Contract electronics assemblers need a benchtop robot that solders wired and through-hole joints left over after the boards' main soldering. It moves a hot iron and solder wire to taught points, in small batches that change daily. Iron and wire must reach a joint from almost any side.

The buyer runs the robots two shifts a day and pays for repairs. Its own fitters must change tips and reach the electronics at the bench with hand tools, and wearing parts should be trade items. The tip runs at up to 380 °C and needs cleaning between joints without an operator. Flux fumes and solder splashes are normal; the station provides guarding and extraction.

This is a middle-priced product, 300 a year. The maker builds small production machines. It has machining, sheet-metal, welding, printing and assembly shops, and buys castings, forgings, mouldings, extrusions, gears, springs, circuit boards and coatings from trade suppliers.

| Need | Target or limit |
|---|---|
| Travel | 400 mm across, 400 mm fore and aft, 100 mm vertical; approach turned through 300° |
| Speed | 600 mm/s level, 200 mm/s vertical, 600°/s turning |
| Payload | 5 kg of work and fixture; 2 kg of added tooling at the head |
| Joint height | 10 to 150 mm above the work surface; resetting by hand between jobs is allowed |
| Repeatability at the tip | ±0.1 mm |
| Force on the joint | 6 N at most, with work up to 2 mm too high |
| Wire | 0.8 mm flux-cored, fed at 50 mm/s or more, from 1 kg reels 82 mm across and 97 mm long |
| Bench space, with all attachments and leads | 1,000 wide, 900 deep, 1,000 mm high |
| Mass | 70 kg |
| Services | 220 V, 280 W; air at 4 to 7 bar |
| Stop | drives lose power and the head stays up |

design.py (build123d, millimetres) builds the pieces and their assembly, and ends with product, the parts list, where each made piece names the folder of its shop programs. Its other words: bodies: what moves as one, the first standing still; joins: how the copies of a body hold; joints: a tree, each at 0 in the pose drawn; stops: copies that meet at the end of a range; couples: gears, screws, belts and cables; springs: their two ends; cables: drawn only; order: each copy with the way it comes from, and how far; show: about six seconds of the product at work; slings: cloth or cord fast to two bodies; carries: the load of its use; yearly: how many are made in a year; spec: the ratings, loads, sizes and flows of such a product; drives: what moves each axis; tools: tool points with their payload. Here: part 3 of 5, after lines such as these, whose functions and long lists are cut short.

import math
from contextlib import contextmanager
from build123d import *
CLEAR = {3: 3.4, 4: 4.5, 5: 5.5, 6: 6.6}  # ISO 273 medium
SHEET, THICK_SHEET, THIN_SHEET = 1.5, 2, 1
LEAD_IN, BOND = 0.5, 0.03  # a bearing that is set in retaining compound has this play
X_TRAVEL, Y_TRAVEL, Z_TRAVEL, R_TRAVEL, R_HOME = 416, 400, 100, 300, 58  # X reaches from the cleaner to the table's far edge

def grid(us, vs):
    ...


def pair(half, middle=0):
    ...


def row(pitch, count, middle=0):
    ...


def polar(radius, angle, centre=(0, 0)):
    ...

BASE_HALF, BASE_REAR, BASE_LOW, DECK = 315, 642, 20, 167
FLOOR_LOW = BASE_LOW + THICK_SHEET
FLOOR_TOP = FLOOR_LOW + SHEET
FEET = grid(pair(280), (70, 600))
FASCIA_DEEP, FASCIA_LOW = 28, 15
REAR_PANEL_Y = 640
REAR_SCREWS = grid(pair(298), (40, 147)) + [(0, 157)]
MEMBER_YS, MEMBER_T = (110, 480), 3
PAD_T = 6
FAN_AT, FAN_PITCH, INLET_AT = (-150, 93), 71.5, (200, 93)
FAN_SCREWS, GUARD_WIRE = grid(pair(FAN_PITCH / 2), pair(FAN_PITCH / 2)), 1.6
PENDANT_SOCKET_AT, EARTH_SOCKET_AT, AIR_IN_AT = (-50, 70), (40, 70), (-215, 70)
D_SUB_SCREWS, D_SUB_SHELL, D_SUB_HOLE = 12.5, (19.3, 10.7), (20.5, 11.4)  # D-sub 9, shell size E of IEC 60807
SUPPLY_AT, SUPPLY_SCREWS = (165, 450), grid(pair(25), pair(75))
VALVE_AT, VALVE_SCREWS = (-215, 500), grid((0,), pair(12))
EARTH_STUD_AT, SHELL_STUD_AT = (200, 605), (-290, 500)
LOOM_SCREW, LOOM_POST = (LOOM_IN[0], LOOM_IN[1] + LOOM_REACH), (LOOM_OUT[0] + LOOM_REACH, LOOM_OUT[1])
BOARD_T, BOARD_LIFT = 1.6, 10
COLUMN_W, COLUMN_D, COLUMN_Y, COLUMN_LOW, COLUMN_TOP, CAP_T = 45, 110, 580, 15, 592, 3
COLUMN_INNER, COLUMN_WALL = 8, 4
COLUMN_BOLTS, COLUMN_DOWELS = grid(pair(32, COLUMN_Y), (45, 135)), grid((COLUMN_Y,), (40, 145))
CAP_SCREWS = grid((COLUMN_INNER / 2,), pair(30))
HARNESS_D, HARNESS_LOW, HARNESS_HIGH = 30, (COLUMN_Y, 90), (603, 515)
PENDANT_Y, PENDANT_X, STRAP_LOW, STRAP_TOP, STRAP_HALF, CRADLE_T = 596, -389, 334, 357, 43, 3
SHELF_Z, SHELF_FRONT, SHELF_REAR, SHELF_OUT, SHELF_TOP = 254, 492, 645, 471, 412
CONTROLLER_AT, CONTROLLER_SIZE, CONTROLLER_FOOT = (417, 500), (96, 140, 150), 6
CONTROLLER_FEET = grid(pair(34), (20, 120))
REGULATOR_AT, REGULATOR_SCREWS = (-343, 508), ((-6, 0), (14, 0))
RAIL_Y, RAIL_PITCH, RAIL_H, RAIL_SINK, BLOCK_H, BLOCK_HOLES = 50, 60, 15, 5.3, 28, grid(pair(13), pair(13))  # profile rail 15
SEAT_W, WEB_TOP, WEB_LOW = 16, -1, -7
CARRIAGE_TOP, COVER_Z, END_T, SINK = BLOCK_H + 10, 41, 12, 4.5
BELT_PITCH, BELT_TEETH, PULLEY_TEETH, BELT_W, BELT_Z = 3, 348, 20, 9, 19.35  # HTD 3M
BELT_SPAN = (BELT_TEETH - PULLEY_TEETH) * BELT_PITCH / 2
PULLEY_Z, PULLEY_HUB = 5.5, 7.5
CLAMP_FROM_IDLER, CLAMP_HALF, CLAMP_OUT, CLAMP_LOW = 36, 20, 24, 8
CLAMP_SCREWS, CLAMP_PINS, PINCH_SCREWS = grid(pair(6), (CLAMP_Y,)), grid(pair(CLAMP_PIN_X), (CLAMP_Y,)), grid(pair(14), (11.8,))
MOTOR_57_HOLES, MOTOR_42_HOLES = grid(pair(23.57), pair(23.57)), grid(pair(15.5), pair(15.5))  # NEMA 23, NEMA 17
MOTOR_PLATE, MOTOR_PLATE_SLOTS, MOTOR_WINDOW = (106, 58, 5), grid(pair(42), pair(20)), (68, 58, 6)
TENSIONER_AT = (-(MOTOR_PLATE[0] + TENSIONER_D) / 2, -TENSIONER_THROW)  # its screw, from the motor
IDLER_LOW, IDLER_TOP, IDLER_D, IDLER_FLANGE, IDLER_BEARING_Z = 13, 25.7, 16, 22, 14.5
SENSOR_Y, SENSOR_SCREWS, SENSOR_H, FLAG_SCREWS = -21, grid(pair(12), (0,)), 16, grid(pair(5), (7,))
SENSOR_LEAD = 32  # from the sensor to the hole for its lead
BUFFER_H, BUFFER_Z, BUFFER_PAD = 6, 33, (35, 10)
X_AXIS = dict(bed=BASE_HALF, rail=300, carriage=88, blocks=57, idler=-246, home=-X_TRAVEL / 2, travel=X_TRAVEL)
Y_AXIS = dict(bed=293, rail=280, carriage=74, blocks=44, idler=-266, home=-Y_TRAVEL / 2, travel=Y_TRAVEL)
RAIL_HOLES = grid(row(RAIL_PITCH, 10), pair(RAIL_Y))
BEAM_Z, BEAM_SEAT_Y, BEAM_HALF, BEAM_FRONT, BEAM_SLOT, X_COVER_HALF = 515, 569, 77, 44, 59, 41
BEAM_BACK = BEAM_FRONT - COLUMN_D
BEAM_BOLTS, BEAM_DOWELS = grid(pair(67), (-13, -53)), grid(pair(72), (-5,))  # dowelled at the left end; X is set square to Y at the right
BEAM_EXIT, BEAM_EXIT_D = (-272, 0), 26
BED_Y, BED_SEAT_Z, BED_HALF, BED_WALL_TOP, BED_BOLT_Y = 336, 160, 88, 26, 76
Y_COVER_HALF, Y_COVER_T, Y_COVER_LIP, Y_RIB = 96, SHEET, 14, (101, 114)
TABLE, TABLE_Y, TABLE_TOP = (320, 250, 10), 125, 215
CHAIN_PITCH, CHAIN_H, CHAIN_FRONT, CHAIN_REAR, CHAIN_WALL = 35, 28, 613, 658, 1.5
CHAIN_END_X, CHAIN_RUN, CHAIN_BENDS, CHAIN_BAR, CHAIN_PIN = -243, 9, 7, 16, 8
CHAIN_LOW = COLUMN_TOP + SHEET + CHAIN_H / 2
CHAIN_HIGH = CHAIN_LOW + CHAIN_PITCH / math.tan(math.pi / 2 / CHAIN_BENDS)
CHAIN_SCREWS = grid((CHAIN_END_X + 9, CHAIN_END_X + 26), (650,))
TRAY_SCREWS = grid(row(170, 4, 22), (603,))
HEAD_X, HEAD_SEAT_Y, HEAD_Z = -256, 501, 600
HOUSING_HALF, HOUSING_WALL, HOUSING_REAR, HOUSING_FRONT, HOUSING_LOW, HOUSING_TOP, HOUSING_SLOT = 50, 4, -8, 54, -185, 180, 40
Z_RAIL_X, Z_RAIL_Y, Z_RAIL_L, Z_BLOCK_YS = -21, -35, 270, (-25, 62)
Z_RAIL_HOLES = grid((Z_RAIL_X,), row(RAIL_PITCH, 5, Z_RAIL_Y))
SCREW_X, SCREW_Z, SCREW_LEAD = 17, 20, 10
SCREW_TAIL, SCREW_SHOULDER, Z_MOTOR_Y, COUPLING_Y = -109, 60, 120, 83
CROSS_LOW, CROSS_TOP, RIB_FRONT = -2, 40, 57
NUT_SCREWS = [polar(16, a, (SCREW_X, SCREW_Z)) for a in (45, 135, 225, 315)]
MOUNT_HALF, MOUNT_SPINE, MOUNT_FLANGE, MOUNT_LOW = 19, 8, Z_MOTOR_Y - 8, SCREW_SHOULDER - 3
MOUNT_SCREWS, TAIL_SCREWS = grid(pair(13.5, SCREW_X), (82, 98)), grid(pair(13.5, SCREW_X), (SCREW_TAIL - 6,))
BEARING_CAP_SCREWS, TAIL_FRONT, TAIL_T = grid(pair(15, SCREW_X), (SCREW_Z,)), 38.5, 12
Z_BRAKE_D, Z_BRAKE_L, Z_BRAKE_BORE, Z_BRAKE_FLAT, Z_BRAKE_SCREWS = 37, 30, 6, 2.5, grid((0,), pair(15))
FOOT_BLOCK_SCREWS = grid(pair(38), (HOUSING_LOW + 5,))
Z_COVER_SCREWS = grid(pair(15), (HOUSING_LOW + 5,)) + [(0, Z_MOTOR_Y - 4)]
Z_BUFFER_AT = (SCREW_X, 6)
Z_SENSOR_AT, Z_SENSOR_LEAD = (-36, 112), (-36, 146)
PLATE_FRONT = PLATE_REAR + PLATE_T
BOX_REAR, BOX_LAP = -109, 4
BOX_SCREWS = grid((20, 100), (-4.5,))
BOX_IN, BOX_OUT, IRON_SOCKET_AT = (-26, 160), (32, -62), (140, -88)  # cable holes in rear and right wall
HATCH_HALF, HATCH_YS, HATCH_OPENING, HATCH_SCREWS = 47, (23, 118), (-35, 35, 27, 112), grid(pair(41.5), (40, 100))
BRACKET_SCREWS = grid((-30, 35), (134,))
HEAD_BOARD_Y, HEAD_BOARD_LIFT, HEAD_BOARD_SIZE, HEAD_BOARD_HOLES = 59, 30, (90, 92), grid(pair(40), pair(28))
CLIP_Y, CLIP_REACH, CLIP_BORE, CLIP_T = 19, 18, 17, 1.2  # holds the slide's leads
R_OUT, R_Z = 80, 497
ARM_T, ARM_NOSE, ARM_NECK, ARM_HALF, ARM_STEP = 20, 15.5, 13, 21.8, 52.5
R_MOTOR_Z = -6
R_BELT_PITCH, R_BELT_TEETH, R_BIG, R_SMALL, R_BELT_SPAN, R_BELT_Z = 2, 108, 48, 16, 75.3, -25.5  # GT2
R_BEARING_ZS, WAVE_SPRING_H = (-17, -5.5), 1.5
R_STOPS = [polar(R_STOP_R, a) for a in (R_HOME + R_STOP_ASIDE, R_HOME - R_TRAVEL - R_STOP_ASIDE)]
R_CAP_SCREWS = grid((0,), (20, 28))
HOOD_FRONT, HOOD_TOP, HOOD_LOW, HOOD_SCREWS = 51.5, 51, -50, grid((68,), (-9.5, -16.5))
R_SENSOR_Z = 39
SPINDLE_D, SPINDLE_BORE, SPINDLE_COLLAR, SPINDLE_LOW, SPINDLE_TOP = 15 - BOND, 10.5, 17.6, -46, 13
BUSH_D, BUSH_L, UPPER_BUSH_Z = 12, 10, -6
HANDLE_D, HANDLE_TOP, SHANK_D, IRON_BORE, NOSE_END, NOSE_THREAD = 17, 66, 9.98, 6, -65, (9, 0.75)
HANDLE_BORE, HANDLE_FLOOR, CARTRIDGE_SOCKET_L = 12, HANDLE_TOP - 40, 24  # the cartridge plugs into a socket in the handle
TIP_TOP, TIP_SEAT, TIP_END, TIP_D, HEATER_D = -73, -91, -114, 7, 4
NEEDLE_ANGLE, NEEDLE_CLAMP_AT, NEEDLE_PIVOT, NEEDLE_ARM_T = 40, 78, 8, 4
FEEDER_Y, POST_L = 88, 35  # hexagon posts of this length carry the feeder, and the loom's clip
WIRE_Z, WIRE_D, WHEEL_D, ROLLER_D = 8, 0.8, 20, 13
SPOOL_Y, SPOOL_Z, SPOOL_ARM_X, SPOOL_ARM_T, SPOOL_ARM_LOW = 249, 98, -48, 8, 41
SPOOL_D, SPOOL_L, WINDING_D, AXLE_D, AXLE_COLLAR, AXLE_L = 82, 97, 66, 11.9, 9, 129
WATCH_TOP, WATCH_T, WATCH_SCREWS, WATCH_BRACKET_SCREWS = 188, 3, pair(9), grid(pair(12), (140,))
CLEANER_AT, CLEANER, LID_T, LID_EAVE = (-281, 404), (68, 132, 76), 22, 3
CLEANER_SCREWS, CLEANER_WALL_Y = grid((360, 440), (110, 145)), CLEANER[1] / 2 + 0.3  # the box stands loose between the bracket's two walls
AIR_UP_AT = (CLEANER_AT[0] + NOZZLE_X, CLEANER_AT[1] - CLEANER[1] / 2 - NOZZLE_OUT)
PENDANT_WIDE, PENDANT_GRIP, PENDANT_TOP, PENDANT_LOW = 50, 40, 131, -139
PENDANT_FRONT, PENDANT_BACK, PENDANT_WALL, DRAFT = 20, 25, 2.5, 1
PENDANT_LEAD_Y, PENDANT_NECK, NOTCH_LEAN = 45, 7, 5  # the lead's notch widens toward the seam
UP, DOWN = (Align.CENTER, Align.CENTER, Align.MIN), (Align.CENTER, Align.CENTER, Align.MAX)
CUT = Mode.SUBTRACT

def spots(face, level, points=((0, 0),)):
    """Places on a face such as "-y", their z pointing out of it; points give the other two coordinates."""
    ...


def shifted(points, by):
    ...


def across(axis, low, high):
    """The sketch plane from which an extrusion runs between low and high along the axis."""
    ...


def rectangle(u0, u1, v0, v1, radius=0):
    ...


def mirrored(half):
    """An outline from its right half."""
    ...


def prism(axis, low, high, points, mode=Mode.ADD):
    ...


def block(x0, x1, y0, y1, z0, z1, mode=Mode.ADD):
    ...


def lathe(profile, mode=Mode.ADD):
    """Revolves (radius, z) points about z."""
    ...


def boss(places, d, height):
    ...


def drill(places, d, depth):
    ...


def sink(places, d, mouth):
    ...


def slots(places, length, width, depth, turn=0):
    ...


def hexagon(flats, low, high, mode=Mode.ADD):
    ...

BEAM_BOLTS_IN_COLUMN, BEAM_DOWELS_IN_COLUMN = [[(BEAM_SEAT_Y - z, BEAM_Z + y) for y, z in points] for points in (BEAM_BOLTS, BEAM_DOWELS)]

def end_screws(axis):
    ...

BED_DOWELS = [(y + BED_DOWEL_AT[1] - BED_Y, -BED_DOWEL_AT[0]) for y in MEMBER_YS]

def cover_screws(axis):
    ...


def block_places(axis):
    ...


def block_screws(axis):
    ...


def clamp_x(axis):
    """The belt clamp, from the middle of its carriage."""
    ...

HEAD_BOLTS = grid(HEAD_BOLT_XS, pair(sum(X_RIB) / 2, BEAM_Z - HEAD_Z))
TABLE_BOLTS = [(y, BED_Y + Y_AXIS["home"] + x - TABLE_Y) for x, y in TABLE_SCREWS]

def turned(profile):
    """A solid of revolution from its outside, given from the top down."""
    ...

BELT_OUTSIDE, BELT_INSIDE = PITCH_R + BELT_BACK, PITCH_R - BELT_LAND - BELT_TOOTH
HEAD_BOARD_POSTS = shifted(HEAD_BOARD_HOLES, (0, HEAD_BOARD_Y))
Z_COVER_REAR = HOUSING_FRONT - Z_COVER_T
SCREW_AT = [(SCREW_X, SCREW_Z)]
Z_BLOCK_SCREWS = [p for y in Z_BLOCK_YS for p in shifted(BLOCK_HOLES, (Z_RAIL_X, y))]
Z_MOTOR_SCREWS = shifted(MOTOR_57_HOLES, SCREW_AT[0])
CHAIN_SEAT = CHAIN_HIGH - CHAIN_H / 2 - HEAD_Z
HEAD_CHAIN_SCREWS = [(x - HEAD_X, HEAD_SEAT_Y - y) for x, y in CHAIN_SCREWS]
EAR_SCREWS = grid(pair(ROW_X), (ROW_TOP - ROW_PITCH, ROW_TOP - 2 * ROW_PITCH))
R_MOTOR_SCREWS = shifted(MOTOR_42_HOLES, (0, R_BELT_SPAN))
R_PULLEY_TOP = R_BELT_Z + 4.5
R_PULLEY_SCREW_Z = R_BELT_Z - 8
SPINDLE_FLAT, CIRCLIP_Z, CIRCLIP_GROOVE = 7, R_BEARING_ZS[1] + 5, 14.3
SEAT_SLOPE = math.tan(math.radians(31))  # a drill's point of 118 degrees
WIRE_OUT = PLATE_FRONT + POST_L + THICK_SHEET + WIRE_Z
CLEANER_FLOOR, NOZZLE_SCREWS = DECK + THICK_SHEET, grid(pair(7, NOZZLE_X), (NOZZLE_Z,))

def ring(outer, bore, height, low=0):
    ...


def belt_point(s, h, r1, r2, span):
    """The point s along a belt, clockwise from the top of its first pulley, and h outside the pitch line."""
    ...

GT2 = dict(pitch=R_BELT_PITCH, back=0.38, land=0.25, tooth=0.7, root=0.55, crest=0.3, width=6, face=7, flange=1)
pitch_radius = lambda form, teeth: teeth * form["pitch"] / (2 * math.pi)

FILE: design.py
def make_clamp_plate():
    with BuildPart() as plate:
        block(*pair(CLAMP_HALF), BELT_INSIDE - 3, BELT_INSIDE, CLAMP_LOW, BLOCK_H - 0.5)
        for x in row(BELT_PITCH, 13):
            prism("z", *pair(BELT_W / 2, BELT_Z), [(x - 0.9, BELT_INSIDE), (x + 0.9, BELT_INSIDE), (x + 0.6, BELT_INSIDE + 0.8), (x - 0.6, BELT_INSIDE + 0.8)])
        drill(spots("+y", BELT_INSIDE, PINCH_SCREWS), 3, 3)
    return plate.part


def make_home_sensor():
    with BuildPart() as sensor:
        prism("z", 0, 3, rectangle(*pair(15.5), *pair(6.5), 2))
        block(*pair(3.25), *pair(6.5), 3, SENSOR_H)
        block(*pair(4), *pair(2.5), 7, SENSOR_H, CUT)
        drill(spots("+z", 3, SENSOR_SCREWS), 3.2, 3)
    return sensor.part


def make_wire_sensor():
    with BuildPart() as sensor:
        prism("z", -16, 0, rectangle(*pair(14), *pair(9), 2))
        boss(spots("+z", 0), 6.8, 3)
        drill(spots("+z", 3), 2.5, 19)
        drill(spots("+z", 0, grid(WATCH_SCREWS, (0,))), 3, 7)
    return sensor.part


DRIVE_END = SCREW_SHOULDER + 35


def make_ball_screw():
    top, tail, stub = SCREW_SHOULDER, SCREW_TAIL, Z_BRAKE_BORE / 2 - 0.02
    with BuildPart() as screw:
        turned([(3.5, DRIVE_END), (4, DRIVE_END - 0.5), (4, top + 21), (5, top + 21), (5, top), (6, top), (6, tail), (4 - BOND / 2, tail), (4 - BOND / 2, tail - 8), (3.5, tail - 8.5),
                (stub, tail - 8.5), (stub, tail - 23.5), (stub - 0.5, tail - 24)])
        block(-4, 4, -5, -3.5, DRIVE_END - 11, DRIVE_END, CUT)
        block(-4, 4, -5, 0.02 - Z_BRAKE_FLAT, tail - 24, tail - 10, CUT)
    return screw.part


def make_brake():
    with BuildPart() as brake:
        lathe(rectangle(Z_BRAKE_BORE / 2 + 0.5, Z_BRAKE_D / 2, 0, Z_BRAKE_L))
        lathe(rectangle(0, 8.1, 1.9, 10.1), CUT)
        drill(spots("+z", Z_BRAKE_L, Z_BRAKE_SCREWS), CLEAR[3], Z_BRAKE_L)
    return brake.part


def make_brake_hub():
    with BuildPart() as hub:
        lathe(rectangle(Z_BRAKE_BORE / 2, 8, 2, 10))
        block(-3, 3, Z_BRAKE_FLAT, 4, 2, 10)
    return hub.part


def make_ball_nut():
    with BuildPart() as nut:
        boss(spots("+z", 0), 40, 10)
        block(*pair(20), *pair(15), 0, 10, Mode.INTERSECT)
        boss(spots("-z", 0), 24, 30)
        drill(spots("+z", 10), 12.1, 40)
        drill(spots("+z", 10, shifted(NUT_SCREWS, (-SCREW_X, -SCREW_Z))), CLEAR[4], 10)
    return nut.part


COUPLING_L, COUPLING_SCREWS = 28, grid((0,), (5, 23))


def make_coupling():
    with BuildPart() as coupling:
        lathe(rectangle(4, 10, 0, COUPLING_L))
        for k, z in enumerate(row(2.5, 4, COUPLING_L / 2)):
            block(*((-11, 6) if k % 2 else (-6, 11)), -11, 11, z - 0.3, z + 0.3, CUT)
        drill(spots("-y", -10, COUPLING_SCREWS), 4, 8)
    return coupling.part


def make_locknut():
    with BuildPart() as nut:
        lathe([(5, 0), (6.8, 0), (8, 2.5), (8, 7), (5, 7)])
        for side in (1, -1):
            block(side * 7, side * 9, -8, 8, 2.5, 7, CUT)
    return nut.part


def make_shoulder_screw():
    with BuildPart() as screw:
        turned([(4.2, 24), (4.5, 23.7), (4.5, 20), (2.495, 20), (2.495, 0), (2, 0), (2, -6)])
        hexagon(2.5, 22, 24, CUT)
    return screw.part


def make_thumb_screw(m, length):
    with BuildPart() as screw:
        turned([(5.5, length + 2.5), (6, length + 2), (6, length), (m / 2, length), (m / 2, 0.3), (m / 2 - 0.3, 0)])
    return screw.part


HEATER_PLUG, HEATER_L, STEM_D = HANDLE_TOP - 24, 19, IRON_BORE - 0.1


def make_cartridge_socket():  # its sprung contacts grip the rings on the cartridge's stem
    with BuildPart() as socket:
        boss(spots("+z", 0), HANDLE_BORE - 0.2, CARTRIDGE_SOCKET_L)
        chamfer(socket.edges().group_by(Axis.Z)[0], LEAD_IN)
        drill(spots("-z", 0), STEM_D, HEATER_PLUG - HANDLE_FLOOR + 1)
        sink(spots("-z", 0), STEM_D, STEM_D + 2)
    return socket.part


def make_heater_stem():
    r = STEM_D / 2
    with BuildPart() as stem:  # a thin tube, which keeps the heat at the front
        turned([(r, HEATER_PLUG), (r, NOSE_END), (4, NOSE_END), (4, NOSE_END - 1), (TIP_D / 2, NOSE_END - 1), (TIP_D / 2, TIP_TOP)])
        drill(spots("-z", TIP_TOP), HEATER_D, 3)
    return stem.part


def make_heater():
    with BuildPart() as heater:
        turned([(HEATER_D / 2, TIP_TOP + 3), (HEATER_D / 2, TIP_TOP - HEATER_L)])
    return heater.part


def make_tip():
    """The cartridge's copper nose: the heater is brazed into it, and the thermocouple lies in its point."""
    with BuildPart() as tip:
        turned([(TIP_D / 2, TIP_TOP), (TIP_D / 2, TIP_SEAT), (2.6, TIP_SEAT - (TIP_D / 2 - 2.6) * SEAT_SLOPE), (2.6, -100), (0.8, TIP_END)])
        drill(spots("+z", TIP_TOP), HEATER_D, HEATER_L)
    return tip.part


def make_lead_bush():
    with BuildPart() as bush:
        lathe([(2.1, 3), (4, 3), (7, 0), (6.2, 0), (6.2, -7), (5.7, -8), (2.1, -8)])
    return bush.part


def make_strain_relief():
    neck, wall = PENDANT_NECK / 2, PENDANT_WALL + 0.3
    with BuildPart() as relief:
        lathe([(2.25, 7), (3.2, 7), (5, 2), (5, 0), (neck, 0), (neck, -wall), (5, -wall), (5, -wall - 1.5), (2.25, -wall - 1.5)])
    return relief.part


def make_spool():
    r, hub = SPOOL_D / 2, 14
    with BuildPart() as spool:
        lathe([(6.1, 0), (hub, 0), (r, 2), (r, 4.5), (hub, 4.5), (hub, SPOOL_L - 4.5), (r, SPOOL_L - 4.5), (r, SPOOL_L - 2), (hub, SPOOL_L), (6.1, SPOOL_L)])
    return spool.part


def make_winding():
    return ring(WINDING_D, 28, SPOOL_L - 9, 4.5)


def chain_joints():
    points, angle = [(CHAIN_END_X, CHAIN_LOW)], 0
    for k in range(2 * CHAIN_RUN + CHAIN_BENDS - 1):
        angle += 180 / CHAIN_BENDS * (CHAIN_RUN <= k < CHAIN_RUN + CHAIN_BENDS)
        points.append(polar(CHAIN_PITCH, angle, points[-1]))
    return points


def chain_cheeks(joints, outer):
    """The side plates' inner layer, or their outer one, in which each link overlaps the next and takes its pivot."""
    r = CHAIN_H / 2
    with BuildSketch() as cheeks:
        for a, b in zip(joints, joints[1:]):
            with Locations(Location((a + b) / 2, math.degrees(math.atan2((b - a).Y, (b - a).X)))):
                if outer and a != joints[0]:
                    with Locations((-CHAIN_PITCH / 2, 0)):
                        Circle(r + 0.6, mode=CUT)
                SlotCenterToCenter(CHAIN_PITCH, CHAIN_H)
        if outer:
            with Locations(*joints[1:-1]):
                Circle(CHAIN_PIN / 2 + 0.4, mode=CUT)
                Circle(CHAIN_PIN / 2)
        with Locations((CHAIN_END_X - r, (CHAIN_LOW + CHAIN_HIGH) / 2)):
            Rectangle(CHAIN_H, 2 * (CHAIN_HIGH - CHAIN_LOW), mode=CUT)
    return cheeks.sketch


def make_cable_chain():
    """Pivoted links of two side plates and two cross bars; the end links are its brackets."""
    joints, w, half = [Vector(*p) for p in chain_joints()], CHAIN_WALL, CHAIN_H / 2
    with BuildPart() as chain:
        for outer, levels in ((False, (CHAIN_FRONT + w, CHAIN_REAR - 2 * w)), (True, (CHAIN_FRONT, CHAIN_REAR - w))):
            cheeks = chain_cheeks(joints, outer)
            for y in levels:
                extrude(across("y", y, y + w) * cheeks, amount=w, dir=(0, -1, 0))
        with BuildSketch(across("y", CHAIN_FRONT + 2 * w, CHAIN_REAR - 2 * w)):
            for a, b in zip(joints[1:-2], joints[2:-1]):
                with Locations(Location((a + b) / 2, math.degrees(math.atan2((b - a).Y, (b - a).X)))), GridLocations(0, CHAIN_H - w, 1, 2):
                    Rectangle(CHAIN_BAR, w)
        extrude(amount=CHAIN_REAR - CHAIN_FRONT - 4 * w)
        for z in (CHAIN_LOW, CHAIN_HIGH):
            block(CHAIN_END_X, CHAIN_END_X + CHAIN_PITCH - 2, CHAIN_FRONT + 2 * w, CHAIN_REAR - 2 * w, z - half, z - half + w)
            drill(spots("+z", z, CHAIN_SCREWS), CLEAR[3], half)
    return chain.part


def make_key():
    with BuildPart() as key:
        turned([(7.25, 2.3), (7.25, 1), (7.75, 1), (7.75, 2), (10, 2), (11, 1), (11, 0), (9.5, 0), (9.5, -16), (8, -16), (8, -30)])
    return key.part


def make_stop_body():
    with BuildPart() as body:
        turned([(13.5, 11), (14.75, 9.5), (14.75, 0), (11, 0), (11, -16), (10.5, -16), (10.5, -47)])
    return body.part


def make_stop_head():
    with BuildPart() as head:
        turned([(7, 39), (15, 36.5, 4), (15, 22, 1), (9, 20), (9, 11)])
    return head.part


def make_d_sub():
    with BuildPart() as socket:
        prism("z", 0, 1, rectangle(*pair(15.5), *pair(6.25), 1.5))
        prism("z", 1, 7, mirrored([(7.2, -4, 2), (8.6, 4, 2)]))
        prism("z", -3, 0, rectangle(*pair(D_SUB_SHELL[0] / 2), *pair(D_SUB_SHELL[1] / 2), 3))
        block(*pair(6.5), *pair(2.5), -9, -3)  # solder cups
        drill(spots("+z", 7, grid(row(2.77, 5), (1.42,)) + grid(row(2.77, 4), (-1.42,))), 1.1, 5)
        drill(spots("+z", 1, grid(pair(D_SUB_SCREWS), (0,))), 3.2, 1)
    return socket.part


def make_d_sub_plug():
    with BuildPart() as plug:
        prism("y", -7, 7, mirrored([(15.5, 3), (15.5, 18), (7, 36)]))
        prism("z", 3, 7, mirrored([(7.2, -3.98, 2), (8.6, 3.98, 2)]), CUT)  # the shell grips its socket
    return plug.part


def make_round_socket(pins):
    """GX16, put in from behind; the panel's back lies on z = 0."""
    with BuildPart() as socket:
        turned([(8, 11.5), (8, 0), (9.5, 0), (9.5, -2.5), (8, -2.5), (8, -10)])
        drill(spots("+z", 11.5), 13.2, 9)
        boss(spots("+z", 2.5, [polar(3.8, 360 * k / pins) for k in range(pins)]), 1.5, 6)
    return socket.part


def make_round_plug():
    with BuildPart() as plug:
        turned([(5, 38), (7.5, 30), (7.5, 16), (9.2, 16), (9.2, 5)])
        drill(spots("-z", 5), 16, 7)
    return plug.part


def make_earth_socket():
    with BuildPart() as socket:
        turned([(5.5, 4), (6, 3.5), (6, 0), (4, 0), (4, -14)])
        drill(spots("+z", 4), 4.05, 16)
    return socket.part


def make_inlet():
    with BuildPart() as inlet:
        prism("z", 0, 3, rectangle(*pair(15.5), *pair(25.75), 2))
        prism("z", -24, 0, rectangle(*pair(13.55), *pair(23.55), 2.3))
        prism("z", -13.5, 3, mirrored([(12.3, -21.8), (12.3, -10.2), (7.3, -5.2)]), CUT)
        for x, y in ((-7, -15.5), (7, -15.5), (0, -11.5)):
            block(x - 1, x + 1, y - 2, y + 2, -14, 1.5)
        prism("y", 8, 20, [(-9, 3), (9, 3), (9, 6.5), (0, 4)])  # rocker
        for side in (1, -1):  # snaps
            prism("y", -4, 4, [(side * 13.25, -SHEET - 0.1), (side * 14.4, -SHEET - 0.1), (side * 13.25, -SHEET - 7)])
    return inlet.part


def make_fan():
    with BuildPart() as fan:
        prism("z", -25, 0, rectangle(*pair(40), *pair(40), 4))
        drill(spots("+z", 0), 76.4, 25)
        boss(spots("-z", 0), 35, 23)
        block(*pair(39), *pair(2), -3, 0)
        block(*pair(2), *pair(39), -3, 0)
        with PolarLocations(26, 7), Locations(Location((0, 0, -14), (40, 0, 0))):
            Box(20, 20, 1.2)
        drill(spots("+z", 0, FAN_SCREWS), 3.8, 25)
    return fan.part


def make_fan_guard():
    with BuildPart() as guard:
        for r in row(8, 4, 24):
            lathe(rectangle(r - 0.8, r + 0.8, 0, GUARD_WIRE))
        with Locations(Rot(0, 0, 45), Rot(0, 0, -45)):
            Box(FAN_PITCH * math.sqrt(2), GUARD_WIRE, GUARD_WIRE, align=UP)
        boss(spots("+z", 0, FAN_SCREWS), 8.4, GUARD_WIRE)
        drill(spots("+z", GUARD_WIRE, FAN_SCREWS), 5.2, GUARD_WIRE)
    return guard.part

def make_supply():
    with BuildPart() as supply:
        block(*pair(57.5), -107.5, 90.5, 0, 30)
        block(*pair(57.5), 90.5, 107.5, 0, 18)
        for x in row(9.5, 10):  # terminals
            block(x - 0.6, x + 0.6, 90.5, 106, 18, 25)
        block(*pair(44), 90.5, 107.5, 25, 26)  # their cover
        slots(spots("+z", 30, grid(row(9, 11), pair(45, -8))), 70, 3.5, 1, 90)
        drill(spots("-z", 0, SUPPLY_SCREWS), 4, 6)
    return supply.part


def make_valve():
    with BuildPart() as valve:
        block(*pair(11), *pair(20), 0, 24)
        prism("z", 24, 54, rectangle(*pair(11), *pair(14), 3))
        boss(spots("+y", 20, [(0, 14)]) + spots("-y", -20, [(0, 14)]), 12, 14)
        drill(spots("+y", 34, [(0, 14)]) + spots("-y", -34, [(0, 14)]), 6.1, 12)
        drill(spots("-z", 0, VALVE_SCREWS), 4, 7)
    return valve.part


def make_regulator():
    with BuildPart() as regulator:
        prism("z", *pair(16), rectangle(*pair(20), 0, 36, 4))
        boss(spots("+z", 16, [(0, 18)]), 24, 26)
        boss(spots("-z", -16, [(0, 18)]), 26, 48)
        boss(spots("+x", 20, [(22, 8)]) + spots("+y", 36, [(4, 8)]), 12, 12)
        drill(spots("+x", 32, [(22, 8)]) + spots("+y", 48, [(4, 8)]), 6.1, 11)
        drill(spots("+y", 36, REGULATOR_SCREWS), CLEAR[4], 36)
    return regulator.part


def make_air_fitting():
    with BuildPart() as fitting:
        turned([(5, 21), (5, 18.5), (5.8, 18), (5.8, 0), (2.5, 0), (2.5, -4)])
        drill(spots("+z", 21), 6.1, 15)
        drill(spots("+z", 21), 2.5, 25)
    return fitting.part


def make_ring_terminal(m):
    r = m / 2 + 2
    with BuildPart() as terminal:
        prism("z", 0, 0.8, rectangle(-r, r + 6, -r, r, r - 1))
        block(r + 4, r + 14, -2, 2, 0, 4)
        drill(spots("+z", 0.8), m + 0.3, 0.8)
    return terminal.part


def make_display_frame():
    with BuildPart() as frame:
        prism("z", 0, 0.8, rectangle(*pair(42), -50, 52, 5))
        prism("z", -7, 0, rectangle(*pair(36), *pair(33), 2))
        block(*pair(33), -36, 25, 0.3, 0.8, CUT)
    return frame.part


def make_display_glass():
    with BuildPart() as glass:
        block(*pair(33), -36, 25, 0.3, 0.8)
    return glass.part


def keypad_keys(mode):
    with BuildSketch(Plane.XY.offset(0.3)) as sketch:
        with GridLocations(15, 15, 4, 9):
            RectangleRounded(13, 10, 2)
    extrude(sketch.sketch, amount=1.1, mode=mode)


def make_keypad_film():
    with BuildPart() as film:
        prism("z", 0.3, 0.6, rectangle(*pair(33), -70, 72, 6))
        keypad_keys(CUT)
    return film.part


def make_keypad_mat():
    with BuildPart() as mat:
        prism("z", 0, 0.3, rectangle(*pair(33), -70, 72, 6))
        keypad_keys(Mode.ADD)
    return mat.part


def controller_keys(mode):
    block(*pair(30), 3, 4, 58, 76, mode)
    for x in row(22, 3):
        prism("y", -1.5, 3, rectangle(x - 8, x + 8, 58, 76, 2), mode)


def make_controller_case():
    width, depth, height = CONTROLLER_SIZE
    with BuildPart() as case:
        prism("y", 4, depth, rectangle(*pair(width / 2), CONTROLLER_FOOT, CONTROLLER_FOOT + height, 5))
        boss(spots("+z", 0, CONTROLLER_FEET), 14, CONTROLLER_FOOT)
        drill(spots("-z", 0, CONTROLLER_FEET), 4, 10)
        block(-24, -2, -4, 4, 12, 30)  # mains switch
        prism("y", depth - 16, depth, mirrored([(12.3, 100), (12.3, 111.6), (7.3, 116.6)]), CUT)  # its own IEC C14 inlet
    return case.part


def make_controller_face():
    width, _, height = CONTROLLER_SIZE
    with BuildPart() as face:
        prism("y", 0, 4, rectangle(*pair(width / 2), CONTROLLER_FOOT, CONTROLLER_FOOT + height, 5))
        block(-24, -2, 0, 4, 12, 30, CUT)
        block(*pair(35), 0, 1.5, 92, 120, CUT)
        controller_keys(CUT)
        boss(spots("-y", 0, [(22, 21)]), 18, 4)
        drill(spots("-y", -4, [(22, 21)]), 12, 6)
    return face.part


def make_controller_display():
    with BuildPart() as display:
        block(*pair(35), 0.5, 1.5, 92, 120)
    return display.part


def make_controller_keys():
    with BuildPart() as keys:
        controller_keys(Mode.ADD)
    return keys.part


# ---------------------------------------------------------------- putting it together
# Screws on carriages, head, slide and drives and all set screws go in with medium threadlocker; the tip's sleeve with anti-seize paste.
# Glue is retaining compound on bearings, needle and nozzle, and the bought piece's own adhesive elsewhere.
PLACES, BODIES, STEPS = {}, {"frame": []}, [[]]
JOINS, JOINTS, STOPS, COUPLES, SPRINGS, DRIVES = [], [], [], [], [], []
SCREW_KINDS = {"Cap screw": "ISO4762", "Button screw": "ISO7380", "Countersunk screw": "ISO10642", "Set screw": "ISO4026", "Tapping screw": "TAPPING"}
CAP, BUTTON, COUNTERSUNK, GRUB, TAPPING = SCREW_KINDS
MOTOR_SHAFT = 24


class Site:
    """A frame and a body. Copies are put there one by one, which also gives the order of assembly."""

    def __init__(self, frame=Location(), body="frame"):
        self.frame, self.body = frame, body

    def at(self, place=Location(), body=None):
        return Site(self.frame * place, body or self.body)

    def face(self, face, level, point=(0, 0), body=None):
        return self.at(spots(face, level, [point])[0], body)

    def point(self, *xyz):
        return [round(v, 3) for v in (self.frame * Pos(*xyz)).position]

    def way(self, *xyz):
        return [round(v, 6) for v in (self.frame * Pos(*xyz)).position - self.frame.position]

    def copy(self, name, body=None):
        PLACES.setdefault(name, []).append(self.frame)
        label = f"{name}-{len(PLACES[name])}"
        BODIES.setdefault(body or self.body, []).append(label)
        return label

    def step(self, copies, *moves):
        """The moves lead from the place outward."""
        if len(moves) == 1:
            travel = math.hypot(*moves[0])
            how = {"from": self.way(*[v / travel for v in moves[0]]), "travel": travel}
        else:
            how = {"path": [self.way(*move) for move in moves]} if moves else {}
        STEPS[-1].append({"put": list(copies), **how})
        return copies

    def put(self, name, *moves):
        return self.step([self.copy(name)], *moves)[0]

    def push(self, name, places, travel, then=()):
        """Each copy goes home along its own z; then is the rest of its way out."""
        by_way, copies = {}, []
        for site in map(self.at, places):
            by_way.setdefault(tuple(site.way(0, 0, travel)), []).append(site.copy(name))
        for move, together in by_way.items():
            copies += WORLD.step(together, move, *then)
        return copies

    def screw(self, kind, m, length, places, then=()):
        return self.push(f"{kind} {'' if kind == TAPPING else 'M'}{m}x{length}", places, length + 2, then)

    def clinch(self, sheet, m, places, travel=10, then=()):
        join("press", sheet, *self.push(f"Clinch nut M{m}", places, travel, then))

    def dowel(self, host, d, length, places, proud):
        pins = self.push(f"Dowel {d}x{length}", [place * Pos(0, 0, proud - length) for place in places], length + 2)
        join("press", host, *pins)
        return pins

    def wind(self, name):  # the belts are endless, and are laid round their pulleys
        STEPS[-1].append({"put": [self.copy(name)], "in_place": "wound"})
        return STEPS[-1][-1]["put"][0]

    def bearing(self, size, inner, outer, travel):
        return self.step([self.copy(f"Inner ring {size}", inner), self.copy(f"Outer ring {size}", outer)], (0, 0, travel))

    def motor(self, name, rotor, *moves):
        return self.step([self.copy(name), self.copy(f"{name} shaft", rotor)], *moves)

    def joint(self, name, kind, moves, at=(0, 0, 0), axis=(0, 0, 1), **more):
        JOINTS.append({"name": name, "type": kind, "on": self.body, "moves": moves, "at": self.point(*at), "axis": self.way(*axis), **more})

    @contextmanager
    def group(self, name, *moves):
        STEPS.append([])
        yield
        steps = STEPS.pop()
        STEPS[-1].append({"group": name, "steps": steps})
        self.step([f"@{name}"], *moves)


def join(kind, host, *copies):
    JOINS.extend([copy, host, kind] for copy in copies)


WORLD = Site()
FACING_FRONT = Rot(90, 0, 0)
X_SITE = WORLD.at(Pos(0, BEAM_SEAT_Y, BEAM_Z) * FACING_FRONT)
Y_SITE = WORLD.at(Pos(0, BED_Y, BED_SEAT_Z) * Rot(0, 0, 90))
HEAD = WORLD.at(Pos(HEAD_X, HEAD_SEAT_Y, HEAD_Z) * FACING_FRONT, "head")
SLIDE = HEAD.at(body="slide")
R_SITE = WORLD.at(Pos(HEAD_X, HEAD_SEAT_Y - PLATE_FRONT - R_OUT, R_Z), "slide")
SPINDLE_SITE, IRON = R_SITE.at(body="spindle"), R_SITE.at(body="iron")
NEEDLE = IRON.at(Pos(0, 0, TIP_END) * Rot(0, 90 - NEEDLE_ANGLE, 0))
FEEDER = SLIDE.at(Pos(0, FEEDER_Y, WIRE_OUT - WIRE_Z))
AXLE_SITE = SLIDE.face("+x", SPOOL_ARM_X + SPOOL_ARM_T, (SPOOL_Y, SPOOL_Z))
CLEANER_SITE = WORLD.at(Pos(*CLEANER_AT, CLEANER_FLOOR))
PENDANT = WORLD.at(Plane((PENDANT_X, PENDANT_Y, STRAP_TOP - STRAP_HALF + PENDANT_GRIP), (0, -1, 0), (-1, 0, 0)).location, "pendant")
CONTROLLER = WORLD.at(Pos(*CONTROLLER_AT, SHELF_Z + THICK_SHEET))
REGULATOR = WORLD.at(Pos(REGULATOR_AT[0], COLUMN_Y + COLUMN_D / 2, REGULATOR_AT[1]))
COLUMN_OUT, PANEL_OUT = BASE_HALF + COLUMN_W, REAR_PANEL_Y + SHEET
BOARD_Z = FLOOR_LOW + BOARD_LIFT
NUT_H, TERMINAL_T, WASHER_T = 3.2, 0.8, 0.5
TIER = WASHER_T + NUT_H  # an earth stud stands on bare metal, and each tier of its terminals is locked by a toothed washer and a nut
EARTH_STUD, SHELL_STUD = WORLD.at(Pos(*EARTH_STUD_AT, FLOOR_TOP)), WORLD.at(Pos(*SHELL_STUD_AT, FLOOR_LOW))
INLET_EARTH, SHELL_EARTH = EARTH_STUD.at(Pos(0, 0, TIER) * Rot(0, 0, 225)), SHELL_STUD.at(Pos(0, 0, TIER) * Rot(0, 0, 90))
BOND_EARTH, SUPPLY_EARTH, PANEL_EARTH = [EARTH_STUD.at(Pos(0, 0, 2 * TIER + k * TERMINAL_T) * Rot(0, 0, turn)) for k, turn in enumerate((0, 270, 180), 1)]
FLOOR_CLIP = WORLD.at(Pos(*LOOM_SCREW, FLOOR_TOP) * Rot(0, 0, -90))
FRAME_CLIP = WORLD.face("-z", BED_SEAT_Z + WEB_LOW - MEMBER_T - POST_L, LOOM_POST).at(Rot(0, 0, 180))
PANEL_TERMINAL = WORLD.face("-y", REAR_PANEL_Y, EARTH_SOCKET_AT)


def both_sides(level, points):
    return spots("+x", level, points) + spots("-x", -level, points)


def fit_earth_stud(stud, tiers, then=()):
    for terminals in ([], *tiers):
        for site in terminals:
            site.push("Earth terminal", [Location()], 20, then)
        top = terminals[-1].at(Pos(0, 0, TERMINAL_T)) if terminals else stud
        top.push("Toothed washer", [Location()], 20, then)
        top.push("Nut M4", [Pos(0, 0, WASHER_T)], 20, then)


def weld_base():
    t, inner = THICK_SHEET, BASE_HALF - THICK_SHEET
    shell = WORLD.put("Base shell")
    for x, y in FEET:
        WORLD.clinch(shell, 6, spots("+z", BASE_LOW + t, [(x, y)]), 10, [(-x / 2, 0, 0), (0, 0, -40)])
    WORLD.clinch(shell, 4, spots("+x", -inner, CLEANER_SCREWS), 150, [(0, 0, -140)])
    for y, out in zip(MEMBER_YS, (-130, 210)):
        join("weld", shell, WORLD.at(Pos(0, y, BED_SEAT_Z + WEB_LOW)).put("Cross member", (0, out, 0)))
    for x in (-inner, inner - PAD_T):
        join("weld", shell, WORLD.at(Pos(x, COLUMN_Y, 0)).put("Column pad", (0, 120, 0)))
    front = WORLD.at(Pos(0, FASCIA_DEEP, 0)).put("Frame end", (0, -10, 0))
    with WORLD.group("rear frame", (0, 15, 0)):
        rear = WORLD.at(Pos(0, REAR_PANEL_Y - t, 0)).put("Frame end")
        WORLD.clinch(rear, 4, spots("-y", REAR_PANEL_Y - t, REAR_SCREWS))
    join("weld", shell, front, rear)
    WORLD.screw(BUTTON, 4, 12, spots("-z", BASE_LOW, [SHELL_STUD_AT]))
    fit_earth_stud(SHELL_STUD, [[SHELL_EARTH]], [(120, 0, 0), (0, 0, -70)])
    FRAME_CLIP.push("Hexagon post", [Pos(0, 0, -POST_L)], 150)
    FRAME_CLIP.push("Loom clip", [Location()], 10, [(80, 0, 0), (0, 0, -110)])
    FRAME_CLIP.screw(BUTTON, 4, 8, spots("+z", 2 * CLIP_T))
    WORLD.push("Foot", spots("+z", BASE_LOW, FEET), -10)
    WORLD.screw(CAP, 6, 12, spots("-z", BASE_LOW - 5.6, FEET))
    WORLD.push("Grommet 12", spots("+z", DECK, [AIR_UP_AT]), 10)


def belt_axis(name, site, axis, bed, moving):
    """Bed, rails, drive, carriage and cover of X or Y."""
    letter, motor_x, (_, _, plate_t) = name.upper(), axis["idler"] + BELT_SPAN, MOTOR_PLATE
    rotor, idling, home, travel = f"{name} motor", f"{name} idler", axis["home"], axis["travel"]
    drive, idler_site, carriage = site.at(Pos(motor_x, 0, WEB_TOP)), site.at(Pos(axis["idler"], 0, 0)), site.at(Pos(home, 0, 0), moving)
    grip, sensor, flag = carriage.at(Pos(clamp_x(axis), 0, 0)), site.at(Pos(home, SENSOR_Y, WEB_TOP)), carriage.at(Pos(0, SENSOR_Y, BLOCK_H))
    site.put(bed)
    site.push(f"{letter} rail", spots("+z", 0, grid((0,), pair(RAIL_Y))), 60)
    site.screw(CAP, 4, 16, spots("+z", RAIL_H - RAIL_SINK, RAIL_HOLES))  # each rail is held against its shoulder
    sensor.put("Home sensor", (0, 0, 50))
    sensor.screw(BUTTON, 3, 8, spots("+z", 3, SENSOR_SCREWS))
    sensor.push("Grommet 10", [Pos(SENSOR_LEAD, 0, 0)], 50)
    idler_site.put("Idler post", (0, 0, 50))
    tensioner = drive.at(Pos(*TENSIONER_AT, 0))
    tensioner.put("Tensioner", (0, 0, 50))
    tensioner.screw(BUTTON, 4, 10, spots("+z", plate_t))
    with site.group(f"{name} drive", (0, 0, 110)):  # built and lowered on a jig, which holds motor plate, idler and clamp at their spacing
        drive.put("Motor plate")
        motor = drive.motor("Motor 57", rotor, (0, 0, -30))
        drive.screw(CAP, 5, 10, spots("-z", -5, MOTOR_57_HOLES))
        hub = site.at(Pos(motor_x, 0, PULLEY_Z), rotor)
        pulley = hub.put("Drive pulley", (0, 0, 25))
        hub.screw(GRUB, 3, 4, spots("+y", 7.5, [(0, PULLEY_HUB / 2)]))
        belt = idler_site.at(Pos(0, 0, BELT_Z - BELT_W / 2)).wind("Axis belt")
        with site.group(f"{name} idler", (20, 0, 0)):
            idler = idler_site.at(body=idling).put("Idler")
            for z in (IDLER_BEARING_Z, IDLER_BEARING_Z + 5):
                join("glue", idler, idler_site.at(Pos(0, 0, z)).bearing("686", "frame", idling, 15)[1])
        clamp = grip.put("Belt clamp", (0, 0, 25))
        grip.dowel(clamp, 3, 8, spots("+z", BLOCK_H, CLAMP_PINS), 2)
        grip.put("Clamp plate", (0, -3, 0), (0, 0, -25))
        grip.screw(CAP, 3, 20, spots("+y", CLAMP_OUT, PINCH_SCREWS))
    idler_site.screw(BUTTON, 4, 30, spots("+z", IDLER_BEARING_Z + 10))
    drive.screw(BUTTON, 4, 10, spots("+z", plate_t, MOTOR_PLATE_SLOTS))
    with site.group(f"{name} carriage", (-230, 0, 0)):
        runner = carriage.put(f"{letter} carriage")
        carriage.push("Rail block", spots("+z", 0, block_places(axis)), -10)
        carriage.screw(CAP, 4, 10, spots("+z", CARRIAGE_TOP - SINK, block_screws(axis)))
        flag.put("Home flag", (0, 0, -30))
        flag.screw(BUTTON, 3, 6, spots("-z", -THIN_SHEET, FLAG_SCREWS))
    grip.screw(CAP, 4, 16, spots("+z", CARRIAGE_TOP - SINK, CLAMP_SCREWS))
    for side, inward, at in ((-1, "+x", 0), (1, "-x", travel)):
        end = site.at(Pos(side * (axis["bed"] - END_T / 2), 0, 0))
        with site.group(f"{name} end {at}", (0, 0, 50)):
            block_ = end.put(f"{letter} end block")
            buffer = end.face(inward, -side * END_T / 2, (0, BUFFER_Z)).at(Rot(180, 0, 0)).put("Buffer pad", (0, 0, -10))
        join("glue", block_, buffer)
        STOPS.append({"joint": name, "at": at, "between": [runner, buffer]})
    site.screw(CAP, 4, 45, spots("+z", COVER_Z - SINK, end_screws(axis)))
    site.at(Pos(0, 0, COVER_Z)).put(f"{letter} cover", (0, 0, 30))
    site.joint(name, "slide", moving, (home, RAIL_Y, RAIL_H), (1, 0, 0), range=[0, travel])
    site.joint(rotor, "hinge", rotor, (motor_x, 0, BELT_Z))
    site.joint(idling, "hinge", idling, (axis["idler"], 0, BELT_Z))
    COUPLES.append({"follows": rotor, "drive": name, "ratio": -360 / (PULLEY_TEETH * BELT_PITCH), "between": [pulley, clamp], "belt": belt})
    COUPLES.append({"follows": idling, "drive": rotor, "between": [idler, pulley], "belt": belt})
    DRIVES.append({"joint": name, "by": motor, "rated": 60, "peak": 100, "speed": 600})


def fit_y_axis():
    with WORLD.group("y unit", (0, 0, 80)):
        belt_axis("y", Y_SITE, Y_AXIS, "Y bed", "table")
        Y_SITE.screw(BUTTON, 3, 8, spots("+z", COVER_Z + Y_COVER_T, cover_screws(Y_AXIS)))
        Y_SITE.dowel("Y bed-1", 8, 16, spots("-z", WEB_LOW, BED_DOWELS), 7)
    WORLD.screw(CAP, 6, 12, spots("-z", BED_SEAT_Z + WEB_LOW - MEMBER_T, grid(pair(BED_BOLT_Y), MEMBER_YS)))
    table = WORLD.at(Pos(0, TABLE_Y, TABLE_TOP), "table")
    table.put("Table", (0, 0, 20))
    table.screw(COUNTERSUNK, 5, 20, spots("+z", 0, TABLE_BOLTS))


def fit_column(side, name):
    foot, inner, (inward, outward) = WORLD.at(Pos(side * BASE_HALF, COLUMN_Y, 0)), side * (BASE_HALF - THICK_SHEET - PAD_T), ("+x", "-x")[::-side]
    with WORLD.group(name.lower(), (side * 30, 0, 0)):
        WORLD.dowel(foot.put(name), 8, 16, spots(inward, side * BASE_HALF, COLUMN_DOWELS), THICK_SHEET + PAD_T)
        cap = foot.at(Pos(0, 0, COLUMN_TOP) * Rot(0, 0, 90 - 90 * side))
        cap.put("Column cap", (0, 0, 10))
        cap.screw(COUNTERSUNK, 3, 10, spots("+z", CAP_T, CAP_SCREWS))
    WORLD.screw(CAP, 6, 16, spots(inward, inner, COLUMN_BOLTS), [(-inner / 2, 0, 0), (0, 0, -160)])
    if side < 0:
        WORLD.push("Grommet 30", spots(inward, inner, [HARNESS_LOW]), 140, [(0, 0, -110)])
        with WORLD.group("x unit", (20, 0, 0), (0, 0, 170)):
            belt_axis("x", X_SITE, X_AXIS, "Beam", "head")
            X_SITE.screw(COUNTERSUNK, 3, 8, spots("+z", BEAM_FRONT, cover_screws(X_AXIS)))
            X_SITE.dowel("Beam-1", 4, 16, spots("-x", -BASE_HALF, BEAM_DOWELS), COLUMN_INNER)
    WORLD.push("Cap screw M6x25", spots(outward, side * (BASE_HALF + COLUMN_INNER), BEAM_BOLTS_IN_COLUMN), 70)
    join("snap", f"{name}-1", *WORLD.push("Hole plug", spots(outward, side * COLUMN_OUT, BEAM_BOLTS_IN_COLUMN), 10))


def fit_gantry():
    fit_column(-1, "Left column")
    fit_column(1, "Right column")
    with WORLD.group("chain tray", (0, 0, 20)):
        WORLD.clinch(WORLD.at(Pos(0, 0, COLUMN_TOP)).put("Chain tray"), 3, spots("-z", COLUMN_TOP, CHAIN_SCREWS))
    WORLD.screw(BUTTON, 4, 6, spots("+z", COLUMN_TOP + SHEET, TRAY_SCREWS))
    X_SITE.face("-z", BEAM_BACK, BEAM_EXIT).put("Grommet 26", (0, 0, 10))


def fit_z_axis():
    screw_site, upright = HEAD.face("+y", 0, SCREW_AT[0], "z screw"), Rot(0, 0, 90)
    along = lambda y, body="head": screw_site.at(Pos(0, 0, y), body)
    HEAD.put("Z housing", (0, 0, 20))
    HEAD.screw(COUNTERSUNK, 4, 16, spots("+z", WEB_TOP, HEAD_BOLTS))
    HEAD.at(Pos(Z_RAIL_X, Z_RAIL_Y, 0) * upright).put("Z rail", (0, 0, 60))
    HEAD.screw(CAP, 4, 16, spots("+z", RAIL_H - RAIL_SINK, Z_RAIL_HOLES))
    with HEAD.group("z tail", (0, 0, 60)):
        tail = HEAD.put("Z tail block")
        inner, _ = along(SCREW_TAIL - 6).bearing("688", "z screw", "head", 10)
        lower = HEAD.face("-y", SCREW_TAIL, Z_BUFFER_AT).put("Buffer pad", (0, 0, -10))
        brake = HEAD.face("-y", SCREW_TAIL - TAIL_T, SCREW_AT[0])
        brake.step([brake.copy("Z brake"), brake.copy("Z brake hub", "z screw")], (0, 0, 10))
        brake.screw(CAP, 3, 35, spots("+z", Z_BRAKE_L, Z_BRAKE_SCREWS))
    HEAD.screw(CAP, 4, 45, spots("+z", TAIL_FRONT, TAIL_SCREWS))
    with HEAD.group("z slide", (0, 350, 0)):
        carriage = SLIDE.put("Z carriage")
        SLIDE.push("Rail block", [Pos(Z_RAIL_X, y, 0) * upright for y in Z_BLOCK_YS], -30)
        SLIDE.screw(CAP, 4, 14, spots("+z", CARRIAGE_TOP, Z_BLOCK_SCREWS))
        flag = SLIDE.at(Pos(*Z_SENSOR_AT, BLOCK_H) * Rot(0, 0, -90))
        flag.put("Home flag", (0, 0, -30))
        flag.screw(BUTTON, 3, 6, spots("-z", -THIN_SHEET, FLAG_SCREWS))
        screw, nut = screw_site.step([screw_site.copy("Ball screw"), along(CROSS_TOP, "slide").copy("Ball nut")], (0, 0, 170))
        SLIDE.screw(CAP, 4, 20, spots("+y", CROSS_TOP + 10, NUT_SCREWS))
        with HEAD.group("z mount", (0, 45, 0)):
            mount = HEAD.put("Z motor mount")
            for y in (SCREW_SHOULDER, SCREW_SHOULDER + 6):
                along(y).bearing("7900", "z screw", "head", 70)
            along(SCREW_SHOULDER + 12).put("Z bearing cap", (0, 0, 2), (0, -40, 0))
            HEAD.screw(BUTTON, 3, 8, spots("+y", SCREW_SHOULDER + 12 + THICK_SHEET, BEARING_CAP_SCREWS))
            upper = HEAD.face("+y", MOUNT_LOW, Z_BUFFER_AT).put("Buffer", (0, 0, -10))
        along(SCREW_SHOULDER + 12, "z screw").put("Locknut", (0, 0, 55))
    join("glue", screw, inner)
    join("glue", tail, lower)
    join("glue", mount, upper)
    HEAD.screw(CAP, 5, 16, spots("+z", MOUNT_SPINE, MOUNT_SCREWS))
    sensor = HEAD.at(Pos(*Z_SENSOR_AT, WEB_TOP) * upright)
    sensor.put("Home sensor", (90, 0, 0))
    sensor.screw(BUTTON, 3, 8, spots("+z", 3, SENSOR_SCREWS))
    HEAD.push("Grommet 10 long", spots("+z", WEB_TOP, [Z_SENSOR_LEAD]), 10, [(0, 0, 50)])
    coupling = along(COUPLING_Y, "z screw")
    coupling.put("Coupling", (0, 0, 100))
    motor = HEAD.face("-y", Z_MOTOR_Y, SCREW_AT[0]).motor("Motor 57", "z screw", (0, 0, -90))
    HEAD.screw(CAP, 5, 12, spots("+y", Z_MOTOR_Y + 5, Z_MOTOR_SCREWS))
    coupling.screw(GRUB, 4, 6, spots("-y", -9.5, COUPLING_SCREWS))
    HEAD.put("Z foot block", (0, -15, 0))
    HEAD.screw(CAP, 4, 16, spots("-z", HOUSING_REAR, FOOT_BLOCK_SCREWS))
    HEAD.at(Pos(0, 0, Z_COVER_REAR)).put("Z cover", (0, 0, 15))
    HEAD.screw(COUNTERSUNK, 3, 8, spots("+z", HOUSING_FRONT, Z_COVER_SCREWS))
    HEAD.joint("z", "slide", "slide", (Z_RAIL_X, 0, RAIL_H), (0, 1, 0), range=[-Z_TRAVEL, 0])
    along(0).joint("z screw", "hinge", "z screw")
    STOPS.extend([{"joint": "z", "at": 0, "between": [nut, upper]}, {"joint": "z", "at": -Z_TRAVEL, "between": [carriage, lower]}])
    COUPLES.append({"follows": "z screw", "drive": "z", "ratio": -360 / SCREW_LEAD, "between": [screw, nut], "unit": True})
    DRIVES.append({"joint": "z", "by": motor, "rated": 220, "peak": 500, "speed": 200, "brake": True})


HEAD_BOARD = HEAD.at(Pos(0, HEAD_BOARD_Y, HOUSING_REAR - HEAD_BOARD_LIFT) * Rot(0, 180, 0))  # its plugs face the hatch
IRON_SOCKET = HEAD.face("+x", HOUSING_HALF, IRON_SOCKET_AT)


def fit_head_cover():
    half = HOUSING_HALF + SHEET
    HEAD.push("Board post", spots("-z", HOUSING_REAR, HEAD_BOARD_POSTS), 10)
    HEAD_BOARD.put("Head board", (0, 0, 10))
    HEAD_BOARD.screw(BUTTON, 3, 6, spots("+z", BOARD_T, HEAD_BOARD_HOLES))
    with HEAD.group("head cover", (0, 0, -48), (0, 190, 0)):
        cover = HEAD.put("Head cover")
        HEAD.push("Grommet 25", spots("-z", BOX_REAR, [BOX_IN]) + spots("+x", half, [BOX_OUT]), 10)
        HEAD.clinch(cover, 3, spots("+z", BOX_REAR + SHEET, BRACKET_SCREWS + HATCH_SCREWS), 170)
        IRON_SOCKET.put("Socket 6-pin", (0, 0, -15), (0, 160, 0))
        IRON_SOCKET.push("Socket nut", spots("+z", SHEET), 15)
        with HEAD.group("chain bracket", (0, 0, -10)):
            HEAD.clinch(HEAD.put("Chain bracket"), 3, spots("-y", CHAIN_SEAT - SHEET, HEAD_CHAIN_SCREWS), 40)
        HEAD.screw(BUTTON, 3, 6, spots("-z", BOX_REAR - SHEET, BRACKET_SCREWS))
    HEAD.screw(BUTTON, 3, 6, both_sides(half, BOX_SCREWS))
    HEAD.at(Pos(0, 0, BOX_REAR)).put("Head hatch", (0, 0, -10))
    HEAD.screw(BUTTON, 3, 6, spots("-z", BOX_REAR - SHEET, HATCH_SCREWS))
    IRON_SOCKET.put("Iron plug", (0, 0, 12))
    WORLD.put("Cable chain", (0, 0, 12), (0, 60, 0))
    for body, middle in (("frame", CHAIN_LOW), ("head", CHAIN_HIGH)):
        WORLD.at(body=body).push("Button screw M3x6", spots("+z", middle - CHAIN_H / 2 + CHAIN_WALL, CHAIN_SCREWS), 35)


R_BELT = R_SITE.at(Pos(0, 0, R_BELT_Z - GT2["width"] / 2) * Rot(0, 0, 90))
R_HUB_L = 7
BIG_PULLEY = SPINDLE_SITE.at(Pos(0, 0, R_PULLEY_SCREW_Z - R_HUB_L / 2) * Rot(0, 0, -90))
SMALL_PULLEY = R_SITE.face("-z", R_PULLEY_TOP + R_HUB_L, (0, R_BELT_SPAN), "r motor")


def groove(pulley, tooth):
    """The angle at which a tooth of the R belt lies in a pulley."""
    at = belt_point((tooth + 0.5) * R_BELT_PITCH, 0, pitch_radius(GT2, R_BIG), pitch_radius(GT2, R_SMALL), R_BELT_SPAN)
    seen = (pulley.frame.inverse() * R_BELT.frame * Pos(*at)).position
    return math.degrees(math.atan2(seen.Y, seen.X))


def fit_r_axis():
    motor_site = R_SITE.face("-z", R_MOTOR_Z, (0, R_BELT_SPAN))
    with R_SITE.group("r arm", (0, 110, 0)):
        arm = R_SITE.put("R arm")
        pins = R_SITE.dowel(arm, 4, 24, spots("-z", -ARM_T, R_STOPS), 16)
        lower, upper = [R_SITE.at(Pos(0, 0, z)) for z in R_BEARING_ZS]
        first = lower.bearing("6802", "spindle", "slide", 25)
        lower.at(Pos(0, 0, 5)).put("R spacer", (0, 0, 20))
        upper.at(Pos(0, 0, -WAVE_SPRING_H)).put("Wave spring", (0, 0, 20))
        second = upper.bearing("6802", "spindle", "slide", 10)
        join("glue", arm, first[1], second[1])
        R_SITE.put("R bearing cap", (0, 0, 10))
        R_SITE.screw(BUTTON, 3, 6, spots("+z", SHEET, R_CAP_SCREWS))
        with R_SITE.group("r motor", (0, 0, 45)):
            motor = motor_site.motor("R motor", "r motor")
            small = SMALL_PULLEY.put("R motor pulley", (0, 0, 20))
            SMALL_PULLEY.screw(GRUB, 3, 4, spots("+y", 6, [(0, R_HUB_L / 2)]))
        R_SITE.screw(CAP, 3, 18, spots("-z", -ARM_T, R_MOTOR_SCREWS))
    SLIDE.screw(CAP, 4, 16, spots("+z", PLATE_FRONT, EAR_SCREWS))
    with R_SITE.group("r hood", (0, 0, 110)):
        sensor = R_SITE.face("-y", HOOD_FRONT, (0, R_SENSOR_Z))
        sensor.clinch(R_SITE.put("R hood"), 3, spots("-z", -SHEET, SENSOR_SCREWS), 35)
        sensor.put("Home sensor", (0, 0, 10))
        sensor.screw(BUTTON, 3, 6, spots("+z", 3, SENSOR_SCREWS))
    R_SITE.screw(BUTTON, 3, 6, both_sides(ARM_HALF + SHEET, HOOD_SCREWS))
    with R_SITE.group("spindle", (0, 0, -60)):
        spindle = SPINDLE_SITE.put("Spindle")
        for z, out in ((SPINDLE_LOW, -12), (UPPER_BUSH_Z, 22)):
            join("press", spindle, SPINDLE_SITE.at(Pos(0, 0, z)).put("Iron bush", (0, 0, out)))
        big = BIG_PULLEY.put("Spindle pulley", (0, 0, -20))
        striker, = BIG_PULLEY.screw(CAP, 4, 16, spots("+y", SPINDLE_FLAT + 16, [(0, R_HUB_L / 2)]))
    join("glue", spindle, first[0], second[0])
    join("snap", spindle, SPINDLE_SITE.at(Pos(0, 0, CIRCLIP_Z)).put("Spindle clip", (0, 0, 20)))
    belt = R_BELT.wind("R belt")
    STOPS.extend({"joint": "r", "at": at, "between": [striker, pin]} for at, pin in zip((R_HOME, R_HOME - R_TRAVEL), pins))
    R_SITE.joint("r", "hinge", "spindle", range=[R_HOME - R_TRAVEL, R_HOME])
    R_SITE.joint("r motor", "hinge", "r motor", (0, R_BELT_SPAN, R_BELT_Z))
    COUPLES.append({"follows": "r motor", "drive": "r", "ratio": R_BIG / R_SMALL, "between": [small, big], "belt": belt})
    DRIVES.append({"joint": "r", "by": motor, "rated": 0.6, "peak": 1.1, "speed": 600})
